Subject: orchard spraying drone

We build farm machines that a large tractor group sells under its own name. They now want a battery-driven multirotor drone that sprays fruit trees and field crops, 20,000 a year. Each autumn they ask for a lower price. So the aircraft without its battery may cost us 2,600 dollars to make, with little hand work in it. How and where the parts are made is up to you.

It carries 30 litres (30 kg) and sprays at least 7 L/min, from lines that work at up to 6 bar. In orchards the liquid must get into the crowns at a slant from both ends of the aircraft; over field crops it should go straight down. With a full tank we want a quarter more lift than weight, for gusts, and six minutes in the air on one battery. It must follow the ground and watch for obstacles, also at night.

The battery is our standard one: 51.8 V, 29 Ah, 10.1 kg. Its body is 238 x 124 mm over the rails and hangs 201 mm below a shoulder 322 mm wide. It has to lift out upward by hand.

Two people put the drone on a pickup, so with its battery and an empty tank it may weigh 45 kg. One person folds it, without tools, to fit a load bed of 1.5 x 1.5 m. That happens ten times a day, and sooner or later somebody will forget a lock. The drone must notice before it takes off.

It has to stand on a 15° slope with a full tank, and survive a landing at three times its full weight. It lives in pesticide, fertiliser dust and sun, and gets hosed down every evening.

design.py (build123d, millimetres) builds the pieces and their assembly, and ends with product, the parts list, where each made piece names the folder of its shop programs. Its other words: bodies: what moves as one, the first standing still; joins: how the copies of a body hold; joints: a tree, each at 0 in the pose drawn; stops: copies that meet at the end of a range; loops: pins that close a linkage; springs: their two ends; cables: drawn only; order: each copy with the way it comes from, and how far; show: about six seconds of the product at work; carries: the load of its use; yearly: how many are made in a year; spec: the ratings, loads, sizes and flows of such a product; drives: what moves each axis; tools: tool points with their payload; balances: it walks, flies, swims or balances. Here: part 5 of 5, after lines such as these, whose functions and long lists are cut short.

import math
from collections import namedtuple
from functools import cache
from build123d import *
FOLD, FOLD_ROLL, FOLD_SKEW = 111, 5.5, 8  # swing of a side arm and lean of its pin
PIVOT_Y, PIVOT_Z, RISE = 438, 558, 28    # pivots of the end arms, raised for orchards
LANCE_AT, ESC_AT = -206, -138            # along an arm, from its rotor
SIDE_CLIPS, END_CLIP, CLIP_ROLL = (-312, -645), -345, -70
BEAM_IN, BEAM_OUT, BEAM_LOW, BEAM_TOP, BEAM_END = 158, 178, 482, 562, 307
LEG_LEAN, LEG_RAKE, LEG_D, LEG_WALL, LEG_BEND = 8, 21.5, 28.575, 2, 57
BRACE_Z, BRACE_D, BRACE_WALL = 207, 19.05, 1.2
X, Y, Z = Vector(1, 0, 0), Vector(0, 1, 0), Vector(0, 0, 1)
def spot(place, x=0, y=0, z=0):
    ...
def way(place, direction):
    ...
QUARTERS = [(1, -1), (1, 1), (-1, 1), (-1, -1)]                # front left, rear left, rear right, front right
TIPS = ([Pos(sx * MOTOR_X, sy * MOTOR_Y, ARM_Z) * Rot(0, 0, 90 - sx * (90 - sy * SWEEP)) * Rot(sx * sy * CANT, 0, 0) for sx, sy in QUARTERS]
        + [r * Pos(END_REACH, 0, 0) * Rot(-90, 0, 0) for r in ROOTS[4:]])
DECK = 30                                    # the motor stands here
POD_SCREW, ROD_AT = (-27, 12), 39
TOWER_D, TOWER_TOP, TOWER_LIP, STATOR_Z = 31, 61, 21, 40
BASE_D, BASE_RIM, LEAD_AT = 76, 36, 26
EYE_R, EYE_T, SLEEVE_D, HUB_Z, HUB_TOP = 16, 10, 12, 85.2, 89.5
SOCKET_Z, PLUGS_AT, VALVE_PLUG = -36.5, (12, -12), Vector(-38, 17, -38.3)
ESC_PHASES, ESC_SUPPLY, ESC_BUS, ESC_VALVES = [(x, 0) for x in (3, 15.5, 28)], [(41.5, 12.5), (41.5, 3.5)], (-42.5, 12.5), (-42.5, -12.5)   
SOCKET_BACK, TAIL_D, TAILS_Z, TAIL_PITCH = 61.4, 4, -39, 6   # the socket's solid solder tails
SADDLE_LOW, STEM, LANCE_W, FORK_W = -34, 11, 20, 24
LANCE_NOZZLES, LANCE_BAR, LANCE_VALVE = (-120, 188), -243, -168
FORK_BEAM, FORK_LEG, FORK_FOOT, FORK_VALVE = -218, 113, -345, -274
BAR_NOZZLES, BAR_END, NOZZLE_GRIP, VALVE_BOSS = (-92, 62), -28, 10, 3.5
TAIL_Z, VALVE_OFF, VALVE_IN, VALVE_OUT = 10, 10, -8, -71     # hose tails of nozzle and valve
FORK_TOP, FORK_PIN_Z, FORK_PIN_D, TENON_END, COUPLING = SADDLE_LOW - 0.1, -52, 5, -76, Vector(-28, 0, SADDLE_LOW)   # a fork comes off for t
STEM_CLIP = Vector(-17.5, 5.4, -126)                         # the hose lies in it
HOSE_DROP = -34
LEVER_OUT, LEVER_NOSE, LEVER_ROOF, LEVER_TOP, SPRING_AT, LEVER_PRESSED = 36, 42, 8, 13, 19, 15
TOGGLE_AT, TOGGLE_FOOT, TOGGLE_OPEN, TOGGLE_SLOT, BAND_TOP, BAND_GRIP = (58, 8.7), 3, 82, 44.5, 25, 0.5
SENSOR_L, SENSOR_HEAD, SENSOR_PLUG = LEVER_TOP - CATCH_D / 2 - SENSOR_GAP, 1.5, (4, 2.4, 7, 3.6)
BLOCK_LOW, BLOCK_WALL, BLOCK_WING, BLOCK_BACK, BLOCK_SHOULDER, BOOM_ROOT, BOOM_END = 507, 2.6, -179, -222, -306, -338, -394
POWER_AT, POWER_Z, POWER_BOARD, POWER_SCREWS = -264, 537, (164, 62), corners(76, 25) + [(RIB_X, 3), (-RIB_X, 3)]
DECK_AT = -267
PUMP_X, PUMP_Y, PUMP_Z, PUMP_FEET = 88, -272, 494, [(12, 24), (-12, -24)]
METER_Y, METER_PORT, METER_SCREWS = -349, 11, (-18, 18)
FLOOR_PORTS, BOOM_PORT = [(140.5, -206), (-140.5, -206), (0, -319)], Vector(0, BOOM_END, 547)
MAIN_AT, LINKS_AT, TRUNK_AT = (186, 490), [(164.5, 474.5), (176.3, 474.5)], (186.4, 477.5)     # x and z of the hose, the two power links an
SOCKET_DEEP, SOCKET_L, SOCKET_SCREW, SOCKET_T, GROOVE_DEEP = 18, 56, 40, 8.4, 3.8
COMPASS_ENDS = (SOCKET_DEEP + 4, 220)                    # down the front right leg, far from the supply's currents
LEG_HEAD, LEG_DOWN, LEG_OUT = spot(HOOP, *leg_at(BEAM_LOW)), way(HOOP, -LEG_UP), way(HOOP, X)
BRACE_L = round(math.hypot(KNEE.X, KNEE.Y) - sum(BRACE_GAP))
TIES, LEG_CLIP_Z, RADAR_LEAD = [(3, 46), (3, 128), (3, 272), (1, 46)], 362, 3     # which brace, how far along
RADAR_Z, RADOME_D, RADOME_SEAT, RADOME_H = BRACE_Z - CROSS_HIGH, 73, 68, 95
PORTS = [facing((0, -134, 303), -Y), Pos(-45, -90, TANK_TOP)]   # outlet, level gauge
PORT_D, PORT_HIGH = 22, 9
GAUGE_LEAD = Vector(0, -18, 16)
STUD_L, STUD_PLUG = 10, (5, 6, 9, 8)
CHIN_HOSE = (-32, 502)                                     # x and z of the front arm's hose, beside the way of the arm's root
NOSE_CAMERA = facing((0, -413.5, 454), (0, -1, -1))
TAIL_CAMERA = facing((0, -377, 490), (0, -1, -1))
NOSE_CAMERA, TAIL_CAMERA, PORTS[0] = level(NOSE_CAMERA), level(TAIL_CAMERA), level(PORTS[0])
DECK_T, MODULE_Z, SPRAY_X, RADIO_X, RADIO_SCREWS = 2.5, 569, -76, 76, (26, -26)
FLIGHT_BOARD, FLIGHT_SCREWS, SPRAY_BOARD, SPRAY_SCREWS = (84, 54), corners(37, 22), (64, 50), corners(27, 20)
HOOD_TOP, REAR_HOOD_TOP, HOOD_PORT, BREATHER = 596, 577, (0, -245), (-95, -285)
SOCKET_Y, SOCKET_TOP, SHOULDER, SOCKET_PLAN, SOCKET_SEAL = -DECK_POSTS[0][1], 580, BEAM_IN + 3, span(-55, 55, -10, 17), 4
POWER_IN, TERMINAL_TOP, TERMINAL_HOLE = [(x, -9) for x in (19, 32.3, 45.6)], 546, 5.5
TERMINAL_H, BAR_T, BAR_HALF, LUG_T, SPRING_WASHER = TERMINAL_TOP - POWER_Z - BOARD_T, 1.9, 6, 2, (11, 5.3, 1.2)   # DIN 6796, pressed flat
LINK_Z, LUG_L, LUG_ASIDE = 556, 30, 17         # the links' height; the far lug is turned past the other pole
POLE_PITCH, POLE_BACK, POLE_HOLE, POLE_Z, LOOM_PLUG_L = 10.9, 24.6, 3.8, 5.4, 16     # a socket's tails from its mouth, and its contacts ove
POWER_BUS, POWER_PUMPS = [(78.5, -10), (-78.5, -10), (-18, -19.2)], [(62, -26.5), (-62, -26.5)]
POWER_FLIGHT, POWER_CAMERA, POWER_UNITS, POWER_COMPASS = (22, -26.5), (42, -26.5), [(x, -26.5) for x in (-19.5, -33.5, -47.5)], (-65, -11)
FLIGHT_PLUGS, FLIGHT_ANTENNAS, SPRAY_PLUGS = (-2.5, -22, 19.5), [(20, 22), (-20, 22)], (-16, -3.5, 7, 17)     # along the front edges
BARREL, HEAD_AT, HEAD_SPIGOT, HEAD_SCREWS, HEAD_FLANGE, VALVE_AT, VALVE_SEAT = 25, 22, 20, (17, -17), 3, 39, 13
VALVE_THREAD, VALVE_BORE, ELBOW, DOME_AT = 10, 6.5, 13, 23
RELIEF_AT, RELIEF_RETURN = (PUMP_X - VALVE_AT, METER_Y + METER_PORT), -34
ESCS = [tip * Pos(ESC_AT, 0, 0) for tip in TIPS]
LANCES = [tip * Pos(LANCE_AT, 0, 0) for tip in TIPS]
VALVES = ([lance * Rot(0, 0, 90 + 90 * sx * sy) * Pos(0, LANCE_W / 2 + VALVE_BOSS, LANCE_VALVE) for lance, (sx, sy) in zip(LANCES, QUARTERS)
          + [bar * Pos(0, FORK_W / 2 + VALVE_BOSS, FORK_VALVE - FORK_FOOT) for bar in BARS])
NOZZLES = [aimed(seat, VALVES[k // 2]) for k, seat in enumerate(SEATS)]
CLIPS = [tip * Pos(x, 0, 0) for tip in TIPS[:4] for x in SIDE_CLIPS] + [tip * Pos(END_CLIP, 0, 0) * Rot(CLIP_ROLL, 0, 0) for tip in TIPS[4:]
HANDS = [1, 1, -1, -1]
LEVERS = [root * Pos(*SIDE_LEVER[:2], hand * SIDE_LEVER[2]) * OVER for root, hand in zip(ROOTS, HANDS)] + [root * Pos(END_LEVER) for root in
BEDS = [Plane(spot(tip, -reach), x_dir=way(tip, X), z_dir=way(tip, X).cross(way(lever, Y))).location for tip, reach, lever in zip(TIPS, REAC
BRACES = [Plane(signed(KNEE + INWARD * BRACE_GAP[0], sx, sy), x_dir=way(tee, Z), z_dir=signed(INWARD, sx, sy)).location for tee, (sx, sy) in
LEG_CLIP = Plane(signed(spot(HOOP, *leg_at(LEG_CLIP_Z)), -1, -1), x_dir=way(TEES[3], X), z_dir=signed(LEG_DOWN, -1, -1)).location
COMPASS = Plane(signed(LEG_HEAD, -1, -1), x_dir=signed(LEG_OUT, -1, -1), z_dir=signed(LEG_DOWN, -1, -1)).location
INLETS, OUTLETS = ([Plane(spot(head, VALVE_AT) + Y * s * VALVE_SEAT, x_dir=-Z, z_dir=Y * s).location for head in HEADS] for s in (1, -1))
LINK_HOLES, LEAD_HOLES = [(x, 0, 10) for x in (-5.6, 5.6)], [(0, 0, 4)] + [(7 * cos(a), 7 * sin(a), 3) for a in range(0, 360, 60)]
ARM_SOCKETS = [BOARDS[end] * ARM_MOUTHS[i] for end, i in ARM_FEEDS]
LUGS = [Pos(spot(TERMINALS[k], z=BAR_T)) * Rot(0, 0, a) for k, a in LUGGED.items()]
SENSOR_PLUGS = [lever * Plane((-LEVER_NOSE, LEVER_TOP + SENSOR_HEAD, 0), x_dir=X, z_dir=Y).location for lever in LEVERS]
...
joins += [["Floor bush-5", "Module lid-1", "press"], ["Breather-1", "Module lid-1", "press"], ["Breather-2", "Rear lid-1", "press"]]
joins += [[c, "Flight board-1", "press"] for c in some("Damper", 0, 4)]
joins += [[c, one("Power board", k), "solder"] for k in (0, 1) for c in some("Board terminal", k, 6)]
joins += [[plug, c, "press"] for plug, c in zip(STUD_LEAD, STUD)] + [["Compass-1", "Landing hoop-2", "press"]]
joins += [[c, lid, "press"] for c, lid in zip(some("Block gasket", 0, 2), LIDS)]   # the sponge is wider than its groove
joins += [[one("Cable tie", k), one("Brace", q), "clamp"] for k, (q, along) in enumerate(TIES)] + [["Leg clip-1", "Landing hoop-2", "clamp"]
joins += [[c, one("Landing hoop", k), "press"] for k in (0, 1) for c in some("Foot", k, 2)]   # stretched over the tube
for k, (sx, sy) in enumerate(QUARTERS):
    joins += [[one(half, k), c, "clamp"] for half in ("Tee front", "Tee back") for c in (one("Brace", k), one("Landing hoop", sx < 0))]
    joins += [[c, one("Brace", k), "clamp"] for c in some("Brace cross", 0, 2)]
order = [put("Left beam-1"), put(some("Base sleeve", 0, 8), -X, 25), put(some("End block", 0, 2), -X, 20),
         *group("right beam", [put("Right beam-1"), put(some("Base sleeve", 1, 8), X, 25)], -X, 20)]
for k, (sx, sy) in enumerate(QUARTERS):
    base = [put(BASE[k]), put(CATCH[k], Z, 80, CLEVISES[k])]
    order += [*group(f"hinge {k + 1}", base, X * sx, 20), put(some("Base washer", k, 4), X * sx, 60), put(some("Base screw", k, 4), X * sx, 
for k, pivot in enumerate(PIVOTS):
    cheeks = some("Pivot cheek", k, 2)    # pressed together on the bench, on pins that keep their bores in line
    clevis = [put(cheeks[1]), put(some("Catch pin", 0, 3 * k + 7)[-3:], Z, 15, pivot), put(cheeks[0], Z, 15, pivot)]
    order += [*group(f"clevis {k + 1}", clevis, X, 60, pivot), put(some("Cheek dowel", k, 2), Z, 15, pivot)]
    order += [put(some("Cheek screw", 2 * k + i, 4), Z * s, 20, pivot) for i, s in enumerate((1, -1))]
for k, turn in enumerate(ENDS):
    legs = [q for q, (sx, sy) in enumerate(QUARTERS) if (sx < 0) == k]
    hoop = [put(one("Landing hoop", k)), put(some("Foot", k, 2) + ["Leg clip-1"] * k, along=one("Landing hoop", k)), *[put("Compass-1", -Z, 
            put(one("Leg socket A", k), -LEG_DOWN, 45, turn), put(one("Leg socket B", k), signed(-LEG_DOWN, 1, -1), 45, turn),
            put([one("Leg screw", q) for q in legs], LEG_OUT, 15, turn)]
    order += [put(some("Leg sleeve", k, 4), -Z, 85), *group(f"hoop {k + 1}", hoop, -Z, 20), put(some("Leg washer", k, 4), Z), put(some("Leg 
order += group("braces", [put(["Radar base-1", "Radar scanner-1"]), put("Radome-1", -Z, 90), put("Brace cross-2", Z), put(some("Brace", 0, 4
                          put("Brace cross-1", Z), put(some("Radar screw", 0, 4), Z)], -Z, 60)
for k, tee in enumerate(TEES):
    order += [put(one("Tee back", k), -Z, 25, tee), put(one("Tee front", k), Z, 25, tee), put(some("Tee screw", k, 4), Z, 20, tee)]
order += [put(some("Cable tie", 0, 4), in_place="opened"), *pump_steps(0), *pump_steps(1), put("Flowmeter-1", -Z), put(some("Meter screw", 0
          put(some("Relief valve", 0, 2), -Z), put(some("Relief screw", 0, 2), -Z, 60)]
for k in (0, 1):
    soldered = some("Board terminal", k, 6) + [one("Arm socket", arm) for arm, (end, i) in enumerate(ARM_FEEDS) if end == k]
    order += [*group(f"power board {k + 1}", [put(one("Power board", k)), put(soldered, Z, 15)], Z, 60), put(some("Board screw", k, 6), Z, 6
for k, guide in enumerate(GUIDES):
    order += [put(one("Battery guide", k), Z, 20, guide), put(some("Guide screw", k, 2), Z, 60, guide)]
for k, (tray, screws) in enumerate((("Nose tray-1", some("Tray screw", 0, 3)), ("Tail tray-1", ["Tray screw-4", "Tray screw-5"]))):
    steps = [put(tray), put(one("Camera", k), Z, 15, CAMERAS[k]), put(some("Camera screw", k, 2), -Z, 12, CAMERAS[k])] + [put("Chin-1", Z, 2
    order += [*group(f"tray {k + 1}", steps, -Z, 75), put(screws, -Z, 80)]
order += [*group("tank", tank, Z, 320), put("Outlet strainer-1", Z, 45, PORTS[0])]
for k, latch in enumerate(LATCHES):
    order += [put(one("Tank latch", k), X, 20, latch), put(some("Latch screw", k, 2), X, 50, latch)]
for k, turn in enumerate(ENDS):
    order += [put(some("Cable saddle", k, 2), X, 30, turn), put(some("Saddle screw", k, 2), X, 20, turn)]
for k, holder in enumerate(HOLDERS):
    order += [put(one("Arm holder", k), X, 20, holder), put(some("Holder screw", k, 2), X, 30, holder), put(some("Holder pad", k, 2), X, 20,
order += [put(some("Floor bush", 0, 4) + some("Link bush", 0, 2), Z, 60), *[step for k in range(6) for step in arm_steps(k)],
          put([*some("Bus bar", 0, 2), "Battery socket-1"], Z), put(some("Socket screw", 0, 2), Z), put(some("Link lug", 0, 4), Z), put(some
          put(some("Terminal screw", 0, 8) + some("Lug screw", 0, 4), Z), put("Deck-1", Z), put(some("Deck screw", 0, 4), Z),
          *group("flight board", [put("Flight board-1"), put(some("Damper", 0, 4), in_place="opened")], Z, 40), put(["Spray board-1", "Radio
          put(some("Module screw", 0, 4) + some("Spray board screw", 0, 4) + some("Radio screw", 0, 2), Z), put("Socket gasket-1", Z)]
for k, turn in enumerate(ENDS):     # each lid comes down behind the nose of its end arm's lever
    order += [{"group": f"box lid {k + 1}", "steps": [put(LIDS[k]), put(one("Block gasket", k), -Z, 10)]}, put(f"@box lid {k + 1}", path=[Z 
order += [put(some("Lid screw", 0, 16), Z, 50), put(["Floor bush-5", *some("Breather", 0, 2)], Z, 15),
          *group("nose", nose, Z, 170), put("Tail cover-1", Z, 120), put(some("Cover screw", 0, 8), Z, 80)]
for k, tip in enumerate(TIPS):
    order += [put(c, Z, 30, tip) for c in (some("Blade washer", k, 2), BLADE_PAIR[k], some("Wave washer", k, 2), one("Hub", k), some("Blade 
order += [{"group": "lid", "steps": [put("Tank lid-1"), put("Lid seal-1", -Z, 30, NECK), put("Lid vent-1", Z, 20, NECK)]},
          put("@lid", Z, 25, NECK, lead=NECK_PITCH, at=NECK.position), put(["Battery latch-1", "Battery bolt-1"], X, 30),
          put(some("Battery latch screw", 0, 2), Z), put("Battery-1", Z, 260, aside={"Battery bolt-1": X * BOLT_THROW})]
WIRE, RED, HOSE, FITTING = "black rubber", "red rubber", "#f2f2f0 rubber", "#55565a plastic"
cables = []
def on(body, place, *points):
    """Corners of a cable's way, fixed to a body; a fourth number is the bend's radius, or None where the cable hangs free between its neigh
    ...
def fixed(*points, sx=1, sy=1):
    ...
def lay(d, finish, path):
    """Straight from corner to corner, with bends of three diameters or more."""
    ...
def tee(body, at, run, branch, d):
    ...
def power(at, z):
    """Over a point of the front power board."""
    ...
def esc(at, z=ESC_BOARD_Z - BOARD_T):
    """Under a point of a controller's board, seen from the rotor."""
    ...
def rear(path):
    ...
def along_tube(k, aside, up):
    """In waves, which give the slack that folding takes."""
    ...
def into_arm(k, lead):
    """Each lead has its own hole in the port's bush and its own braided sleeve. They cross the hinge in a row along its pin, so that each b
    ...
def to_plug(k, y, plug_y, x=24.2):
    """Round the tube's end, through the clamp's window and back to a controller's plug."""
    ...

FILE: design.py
# Arms
for k, (name, tip) in enumerate(zip(ARMS, TIPS)):
    arm, plug, inlet = f"{name} arm", ARM_SOCKETS[k], ESC_AT + SOCKET_BACK
    spray = arm if k < 4 else f"{name} fork"
    for lead, (s, finish, y) in enumerate(zip((-1, 1), (RED, WIRE), (-11, -6.4))):
        start = on("frame", plug, *[(x, s * POLE_PITCH / 2, POLE_Z) for x in (LOOM_PLUG_L, 40)])
        lay(4.5, finish, start + into_arm(k, lead) + to_plug(k, y, PLUGS_AT[1] + 3 * s - 3))
    if k < 4:
        x, y = POWER_BUS[k in (1, 3)]
        start = fixed(*[power((x + math.copysign(out, x), y), POWER_Z + 4) for out in (2, 24)])
    else:
        start = fixed(power(POWER_BUS[2], POWER_Z + 6), power(POWER_BUS[2], 553), (-15, -297, 553), (-13, -324, 553), (0, -340, 551))
    lay(3, WIRE, (start if plug.position.Y < 0 else rear(start)) + into_arm(k, 2) + to_plug(k, -2.5, PLUGS_AT[1] + 8))
    lay(3, WIRE, on(arm, tip, (inlet, -18, SOCKET_Z - 2), (ESC_AT + 30, -14, -40), esc((-30, 14), -40), esc(ESC_BUS, -38)))
    for y, s in zip((9.2, 5.6, 2), (1, 0, -1)):
        lay(3.4, WIRE, on(arm, tip, (LEAD_AT, 3.5 * s, STATOR_Z + 7), (LEAD_AT, 3.5 * s, 20), (24.2, y, -12)) + to_plug(k, y, PLUGS_AT[0] + TAIL_PITCH * s)[1:])

    # The lock sensor's lead is part of the loom: from its plug it leaves the lever at its pin, and enters the arm by its heel.
    hand = HANDS[k] if k < 4 else -1
    lead = on(f"{name} lever", SENSOR_PLUGS[k], *[(x, 0, SENSOR_PLUG[3] / 2) for x in (SENSOR_PLUG[2], 12)])
    lead += on(f"{name} lever", LEVERS[k], (-12, LEVER_TOP + 1.4, -10.5 * hand), (-2, 6, -10 * hand))
    heel = [(30, 26, 14), (-14, 16, 24), (-32, 11, 22), (-31, 5, 6), (0, 4, 8), (75, 4, 8)] if k < 4 else [(0, 27, 13), (-48, 24, 13), (-48, 7, 8), (0, 8, 6), (75, 8, 6)]
    lead += on(arm, BEDS[k], *[(x, y, -z * hand) for x, y, z in heel]) + along_tube(k, 5.6, 0)
    lay(2, WIRE, lead + to_plug(k, -2.5, PLUGS_AT[1] + 5, 28))

    lay(2.5, WIRE, on(arm, tip, esc(ESC_VALVES, -38), (ESC_AT + VALVE_PLUG.X + 3, VALVE_PLUG.Y, VALVE_PLUG.Z)))
    for v in VALVE[k]:
        valve, lance = VALVES[v], LANCES[k]
        x, y, z = spot(lance.inverse() * valve, 0, VALVE_OFF)
        lead = on(spray, ESCS[k], VALVE_PLUG - X * 14, VALVE_PLUG - X * 22)
        if k < 4:
            lead += on(spray, lance, (8, VALVE_PLUG.Y, -60), (15, 14, -85), (15, y * 0.6, z), (11, y, z - 26))
        else:
            lead += on(spray, lance, (8, 14, -80), (0, 14, -130), (0, 14, -238), (x * 0.84, 14, -238), (x * 0.84, 14, z), (x * 0.9, y, z - 26))
        lay(2.5, WIRE, lead)
        for nozzle in NOZZLES[2 * v:2 * v + 2]:
            s = math.copysign(1, spot(valve.inverse() * nozzle).X)
            lay(7, HOSE, on(spray, valve, (8 * s, VALVE_OFF, VALVE_OUT), (20 * s, VALVE_OFF, VALVE_OUT)) + on(spray, nozzle, (28, 0, TAIL_Z), (17, 0, TAIL_Z)))
    if k in ROD:
        s = QUARTERS[k][0]
        radio = fixed((RADIO_X + 12 * s, DECK_AT - 22, 580), (RADIO_X + 12 * s, -301, 580), *[(RADIO_X - 12, -301, 567), (-92, -301, 567)] * (s < 0))
        radio += fixed((98, -301, 546), (128, -301, 546), (128, -244, 549 - 3 * s), sx=s)
        lay(2, WIRE, radio + into_arm(k, 3) + on(arm, tip, (18, -7, 8), (ROD_AT, 0, 8), (ROD_AT, 0, 7 - DECK)))

# Mains
OUTLET_Y, LOW, HINGE_TEE, FORK_TEE = PUMP_Y - VALVE_SEAT, 454, (222, 218, 481), Vector(-42, 19, -224)
suction = Vector(0, PUMP_Y + VALVE_SEAT + ELBOW, LOW)
lay(13, HOSE, on("frame", PORTS[0], (0, 25, 18), (0, 115, 18)) + fixed((0, -192, 456), (0, suction.Y, 456)))
tee("frame", suction + Z, X, Y, 11)

for sx in (1, -1):
    (inner, y), outer, back = RELIEF_AT, PUMP_X + VALVE_AT, BLOCK_LOW + RELIEF_RETURN
    for x in (inner, outer):
        lay(8, HOSE, fixed((0, suction.Y, LOW), (x, suction.Y, LOW), (x, suction.Y, PUMP_Z - 9), sx=sx))
    lay(8, HOSE, fixed((inner, OUTLET_Y - 9, PUMP_Z), (inner, y + 10, PUMP_Z), sx=sx))
    lay(8, HOSE, fixed((outer, OUTLET_Y - 9, PUMP_Z), (outer, y, PUMP_Z), (inner + 10, y, PUMP_Z), sx=sx))
    lay(8, HOSE, fixed((inner - 10, y, PUMP_Z), (19, y, PUMP_Z), sx=sx))
    lay(8, HOSE, fixed((inner, y + 10, back), (inner, -302, back), (22, -272, LOW), (22, suction.Y, LOW), sx=sx))
    lay(10, HOSE, fixed((19, METER_Y - METER_PORT, PUMP_Z), (190, METER_Y - METER_PORT, PUMP_Z), (204, -280, 481), (222, -235, 481), (222, -195, 481), (218, -150, 495),
                        (MAIN_AT[0], -84, MAIN_AT[1]), (MAIN_AT[0], 130, MAIN_AT[1]), (222, 190, 481), HINGE_TEE, sx=sx))
for k, (name, tip) in enumerate(zip(ARMS, TIPS)):
    arm, fork, lance = f"{name} arm", f"{name} fork", LANCES[k]
    if k < 4:   # it leaves the main under the hinge's pin, so that folding doesn't pull it
        (sx, sy), y = QUARTERS[k], spot(lance.inverse() * VALVES[k], 0, VALVE_OFF).Y
        start = fixed(HINGE_TEE, sx=sx, sy=sy)
        tee("frame", start[0][1], Y, spot(tip, SIDE_CLIPS[1] - 25, 0, HOSE_DROP) - start[0][1], 10)
        lay(10, HOSE, start + on(arm, tip, (SIDE_CLIPS[1] - 25, 0, HOSE_DROP), (SIDE_CLIPS[1], 0, HOSE_DROP), (SIDE_CLIPS[0] + 10, 0, HOSE_DROP))
            + on(arm, lance, (0, y, HOSE_DROP, 85), (0, y, LANCE_VALVE + VALVE_IN - 6)))
        continue
    x, z = CHIN_HOSE
    start = (fixed((x - 12, METER_Y - METER_PORT, PUMP_Z), (x, -395, z - 1), (x, -412, z), (x, -431, z), (x - 15, -465, z), (x - 15, -465, 556)) if k == 4 else
             fixed(HINGE_TEE, (222, 275, 478), (190, 320, 466), (70, 410, 466), (-x, 480, z)))
    if k == 4:
        tee("frame", start[0][1], X, start[1][1] - start[0][1], 10)
    lay(10, HOSE, start + on(arm, CLIPS[k + 4], (-20, 0, HOSE_DROP), (16, 0, HOSE_DROP)) + on(arm, lance * Pos(COUPLING), (-40, 0, -8), (-14, 0, -8)))
    lay(10, HOSE, on(fork, lance, COUPLING - Z * 20, COUPLING - Z * 40, STEM_CLIP + Z * 14, STEM_CLIP - Z * 14, FORK_TEE))
    tee(fork, spot(lance, *FORK_TEE), way(lance, X), way(lance, STEM_CLIP - Z * 14 - FORK_TEE), 10)
    y = FORK_W / 2 + VALVE_BOSS + VALVE_OFF
    for x, r in ((FORK_LEG, 52), (-FORK_LEG, 48)):
        lay(10, HOSE, on(fork, lance, FORK_TEE, (x, y, FORK_TEE.Z - 2, r), (x, y, FORK_VALVE + VALVE_IN - 6)))


# Supply: the links lie together under the left beam, so that their fields cancel
def link_end(lane):
    """From the beam to its lug on a near (0) or far (1) terminal of the front power board."""
    (x, z), hole, high = LINKS_AT[lane], Vector(FLOOR_PORTS[0]) + X * LINK_HOLES[lane][0], LINK_Z - TERMINAL_TOP - BAR_T
    last = [spot(LUGS[lane], out, 0, high) for out in (LUG_L + 6, LUG_L)]
    return [(x, -45, z), (x, -110, z), (x, -152, 466), (hole.X, hole.Y, 466), (hole.X, hole.Y, LINK_Z), (hole.X, last[0].Y, LINK_Z), *last]


for lane in (0, 1):
    front, back = fixed(*link_end(lane)), fixed((LINKS_AT[1 - lane][0], -73, LINKS_AT[0][1]), *link_end(1 - lane)[1:], sy=-1)
    lay(10, WIRE, front[::-1] + fixed(*[(170.4, y, 463) for y in (-5, 35)] * (lane == 0)) + back)

# Signals
LANE, SOCKET_END = -309, POWER_Z + 11               # the way in front of the deck; where a cable leaves an upright socket


def from_power(at, d=3):
    return [power(at, SOCKET_END), power(at, SOCKET_END + 3 * d + 0.5)]


def from_flight(i):
    return [(FLIGHT_PLUGS[i], y, MODULE_Z + 7) for y in (DECK_AT - FLIGHT_BOARD[1] / 2 - 2, LANE)]


def from_spray(i):
    return [(SPRAY_X + SPRAY_PLUGS[i], y, MODULE_Z + 4) for y in (DECK_AT - SPRAY_BOARD[1] / 2, LANE)]


def in_bush(port, hole, *heights):
    return [(port[0] + LEAD_HOLES[hole][0], port[1] + LEAD_HOLES[hole][1], z) for z in heights]


def through_floor(hole, x, y, high, low):
    """Down between the end arm's plug and a rib, and out by the middle bush."""
    return [(x, y, high), (x, y, 536), *in_bush(FLOOR_PORTS[2], hole, 523, low)]


lay(3, WIRE, fixed(*from_power(POWER_FLIGHT), (POWER_FLIGHT[0], LANE, 557.5), *from_flight(0)[::-1]))
lay(3, WIRE, fixed(*from_flight(2), (RADIO_X - 22, LANE, 576), (RADIO_X - 22, DECK_AT - 22, 576)))
lay(3, WIRE, fixed(*from_power(POWER_UNITS[2]), (POWER_UNITS[2][0] - 12, LANE + 4, 557.5), (SPRAY_X + SPRAY_PLUGS[0] + 12, LANE, 557.5), *from_spray(0)[::-1]))
stud_ends = [on("frame", plug, *[(x, 0, STUD_PLUG[3] / 2) for x in (30, STUD_PLUG[2])]) for plug in STUD_PLUGS]     # each after a loop of slack on the hood
lay(3, WIRE, fixed(*from_power(POWER_UNITS[0]), (-12, LANE, 557.5), (-12, LANE, 584), *in_bush(HOOD_PORT, 5, 584, 607), (-4, -274, 602), (75, -274, 602), (75, -304, 606)) + stud_ends[2])
for (x, y), end, hole in zip(FLIGHT_ANTENNAS, stud_ends, (1, 4)):
    loop = fixed((40, -228, 602), (84, -228, 602), (84, -294, 599), (108, -294, 599), (108, -255, 601), sx=math.copysign(1, x))
    lay(3, WIRE, fixed((x, DECK_AT + y, 574.5), *in_bush(HOOD_PORT, hole, 574.5, 607)) + loop + end)
lay(3, "#77787a rubber", on("frame", PORTS[1], GAUGE_LEAD + Z * PORT_HIGH, (0, -42, 22), (0, -76, -6), (0, -76, -94))
    + fixed((-45, -190, 586), (-20, -214, 606), *in_bush(HOOD_PORT, 3, 606, 584), (-46, -258, 592), (SPRAY_X + SPRAY_PLUGS[3], LANE, 591.5), *from_spray(3)[::-1]))
camera = from_power(POWER_CAMERA, 4)
lay(4, WIRE, fixed(*camera, *through_floor(0, 18, -314, 560.5, 466), (14, -360, 466), (14, -401.5, 466)) + on("frame", NOSE_CAMERA, (14, 0, 0)))
lay(4, WIRE, rear(fixed(*camera, *through_floor(0, 18, -314, 560.5, 495), (14, -370, 497)) + on("frame", TAIL_CAMERA, (14, 0, 0))))
lay(3, WIRE, rear(fixed(*from_power(POWER_UNITS[0])[:1], power(POWER_UNITS[0], 567), (0, -276, 567), (0, -SOCKET_Y - 21, 567))))   # the battery's CAN pair
for s, socket, feed, signal in zip((1, -1), POWER_PUMPS, (1, 4), (6, 5)):
    motor = [fixed((PUMP_X - 40, -311, z), (PUMP_X - 16, PUMP_Y - 13 + z - 463, 477), sx=s) for z in (463, 459)]
    lay(3, WIRE, fixed(*from_power(socket), (s * 50, -318, 557.5), *through_floor(feed, s * 17, -319, 559.5, 463)) + motor[0])
    lay(3, WIRE, fixed(*from_spray(1), (-52, LANE - 2, 570), (-34, LANE - 3, 555), *through_floor(signal, s * 14, -324, 555, 459)) + motor[1])
lay(3, WIRE, fixed(*from_spray(2), *through_floor(3, -17, LANE, 563, 490), (-3.5, METER_Y + 17, 490)))

# The trunk and the leads of radar and compass leave the front block by its floor on the right.
wing = [(-128, -303, 556), (FLOOR_PORTS[1][0], -255, 556), *in_bush(FLOOR_PORTS[1], 0, 556, 459), (-177.5, -152, 459), (-TRUNK_AT[0], -110, TRUNK_AT[1])]
lay(4, WIRE, fixed(*from_flight(1), (-50, LANE - 3, 553), (-100, LANE, 553), *wing) + fixed(*wing[::-1], (-60, -303, 567), sy=-1)
    + rear(fixed(power(POWER_FLIGHT, 567), power(POWER_FLIGHT, SOCKET_END))))
r = BRACE_D / 2 + RADAR_LEAD / 2 + 0.3
ties = [spot(BRACES[3], z=along) + Z * r for along in (22, BRACE_L - 45)]
lay(RADAR_LEAD, WIRE, fixed(*from_power(POWER_UNITS[1]), (-45, LANE - 6, 557.5), (-60, LANE - 6, 549), (-131, -306, 551), (-144, -255, 551), *in_bush(FLOOR_PORTS[1], 5, 551, 470))
    + on("frame", LEG_CLIP, (LEG_D / 2 + 10.5, 0, -70), (LEG_D / 2 + 10.5, 0, 12), (LEG_D / 2 + 24, 0, 120)) + fixed(*ties, (-12, -58, 214), (-4, -52, RADAR_Z - 2), (-3, -36, RADAR_Z - 2)))
groove = Vector(-LEG_HEAD.X, -LEG_HEAD.Y - 0.9, BEAM_LOW - GROOVE_DEEP / 2)
lay(3, WIRE, fixed(power(POWER_COMPASS, POWER_Z + 6), power(POWER_COMPASS, 556), (-126, -275, 556), (-133, -245, 552), *in_bush(FLOOR_PORTS[1], 6, 552, groove.Z), groove + X * 28, groove)
    + on("frame", COMPASS, (0, 0, COMPASS_ENDS[0])))

THRUST = 183   # N from one rotor at full power
RUNNING = [f"{arm} rotor" for arm in ARMS] + ["left pump", "right pump", "radar scan"]
STOWING = [   # toggles open and blades folded; levers pressed; the rear arms, with the end arms let down level; the front arms
    {f"{arm} toggle": TOGGLE_OPEN for arm in ARMS} | {j: a for k in range(4) for j, a in folded_blades(k).items()}, {f"{arm} lever": LEVER_PRESSED for arm in ARMS},
    {j: FOLD for j in SWING[1:3]} | {j: -RISE for j in SWING[4:]}, {SWING[0]: FOLD, SWING[3]: FOLD}]
product = {
    "name": "Six-rotor orchard spraying drone, 30 L", "yearly": 20000, "pieces": pieces, "bodies": bodies, "joins": joins, "joints": joints,
    "stops": stops, "loops": loops, "springs": springs, "drives": drives, "cables": cables, "order": order, "balances": True,
    "tools": [{"on": "Tank-1", "at": [0, -40, 500], "payload_kg": 30}],
    "carries": [{"on": ["Tank-1"], "newtons": 295}],
    "spec": {"grams": 36500, "volts": 51.8,   # 26.4 kg and a battery of 10.1 kg
             "loads": [{"on": one("Hub", k), "newtons": THRUST, "way": way(TIPS[k], Z), "at": spot(TIPS[k], z=HUB_TOP)} for k in (0, 4)],
             "flows": [{"of": "water", "bar": 6, "in": spot(INLETS[0], 16, 0, ELBOW), "out": spot(OUTLETS[0], z=15), "bore": 3.8}]},
    "show": [{"move": step, "seconds": 0.55} for step in STOWING + [dict.fromkeys(step, 0) for step in STOWING[::-1]]]
    + [{"move": dict.fromkeys(RUNNING, 1440), "seconds": 3, "steady": True}]}
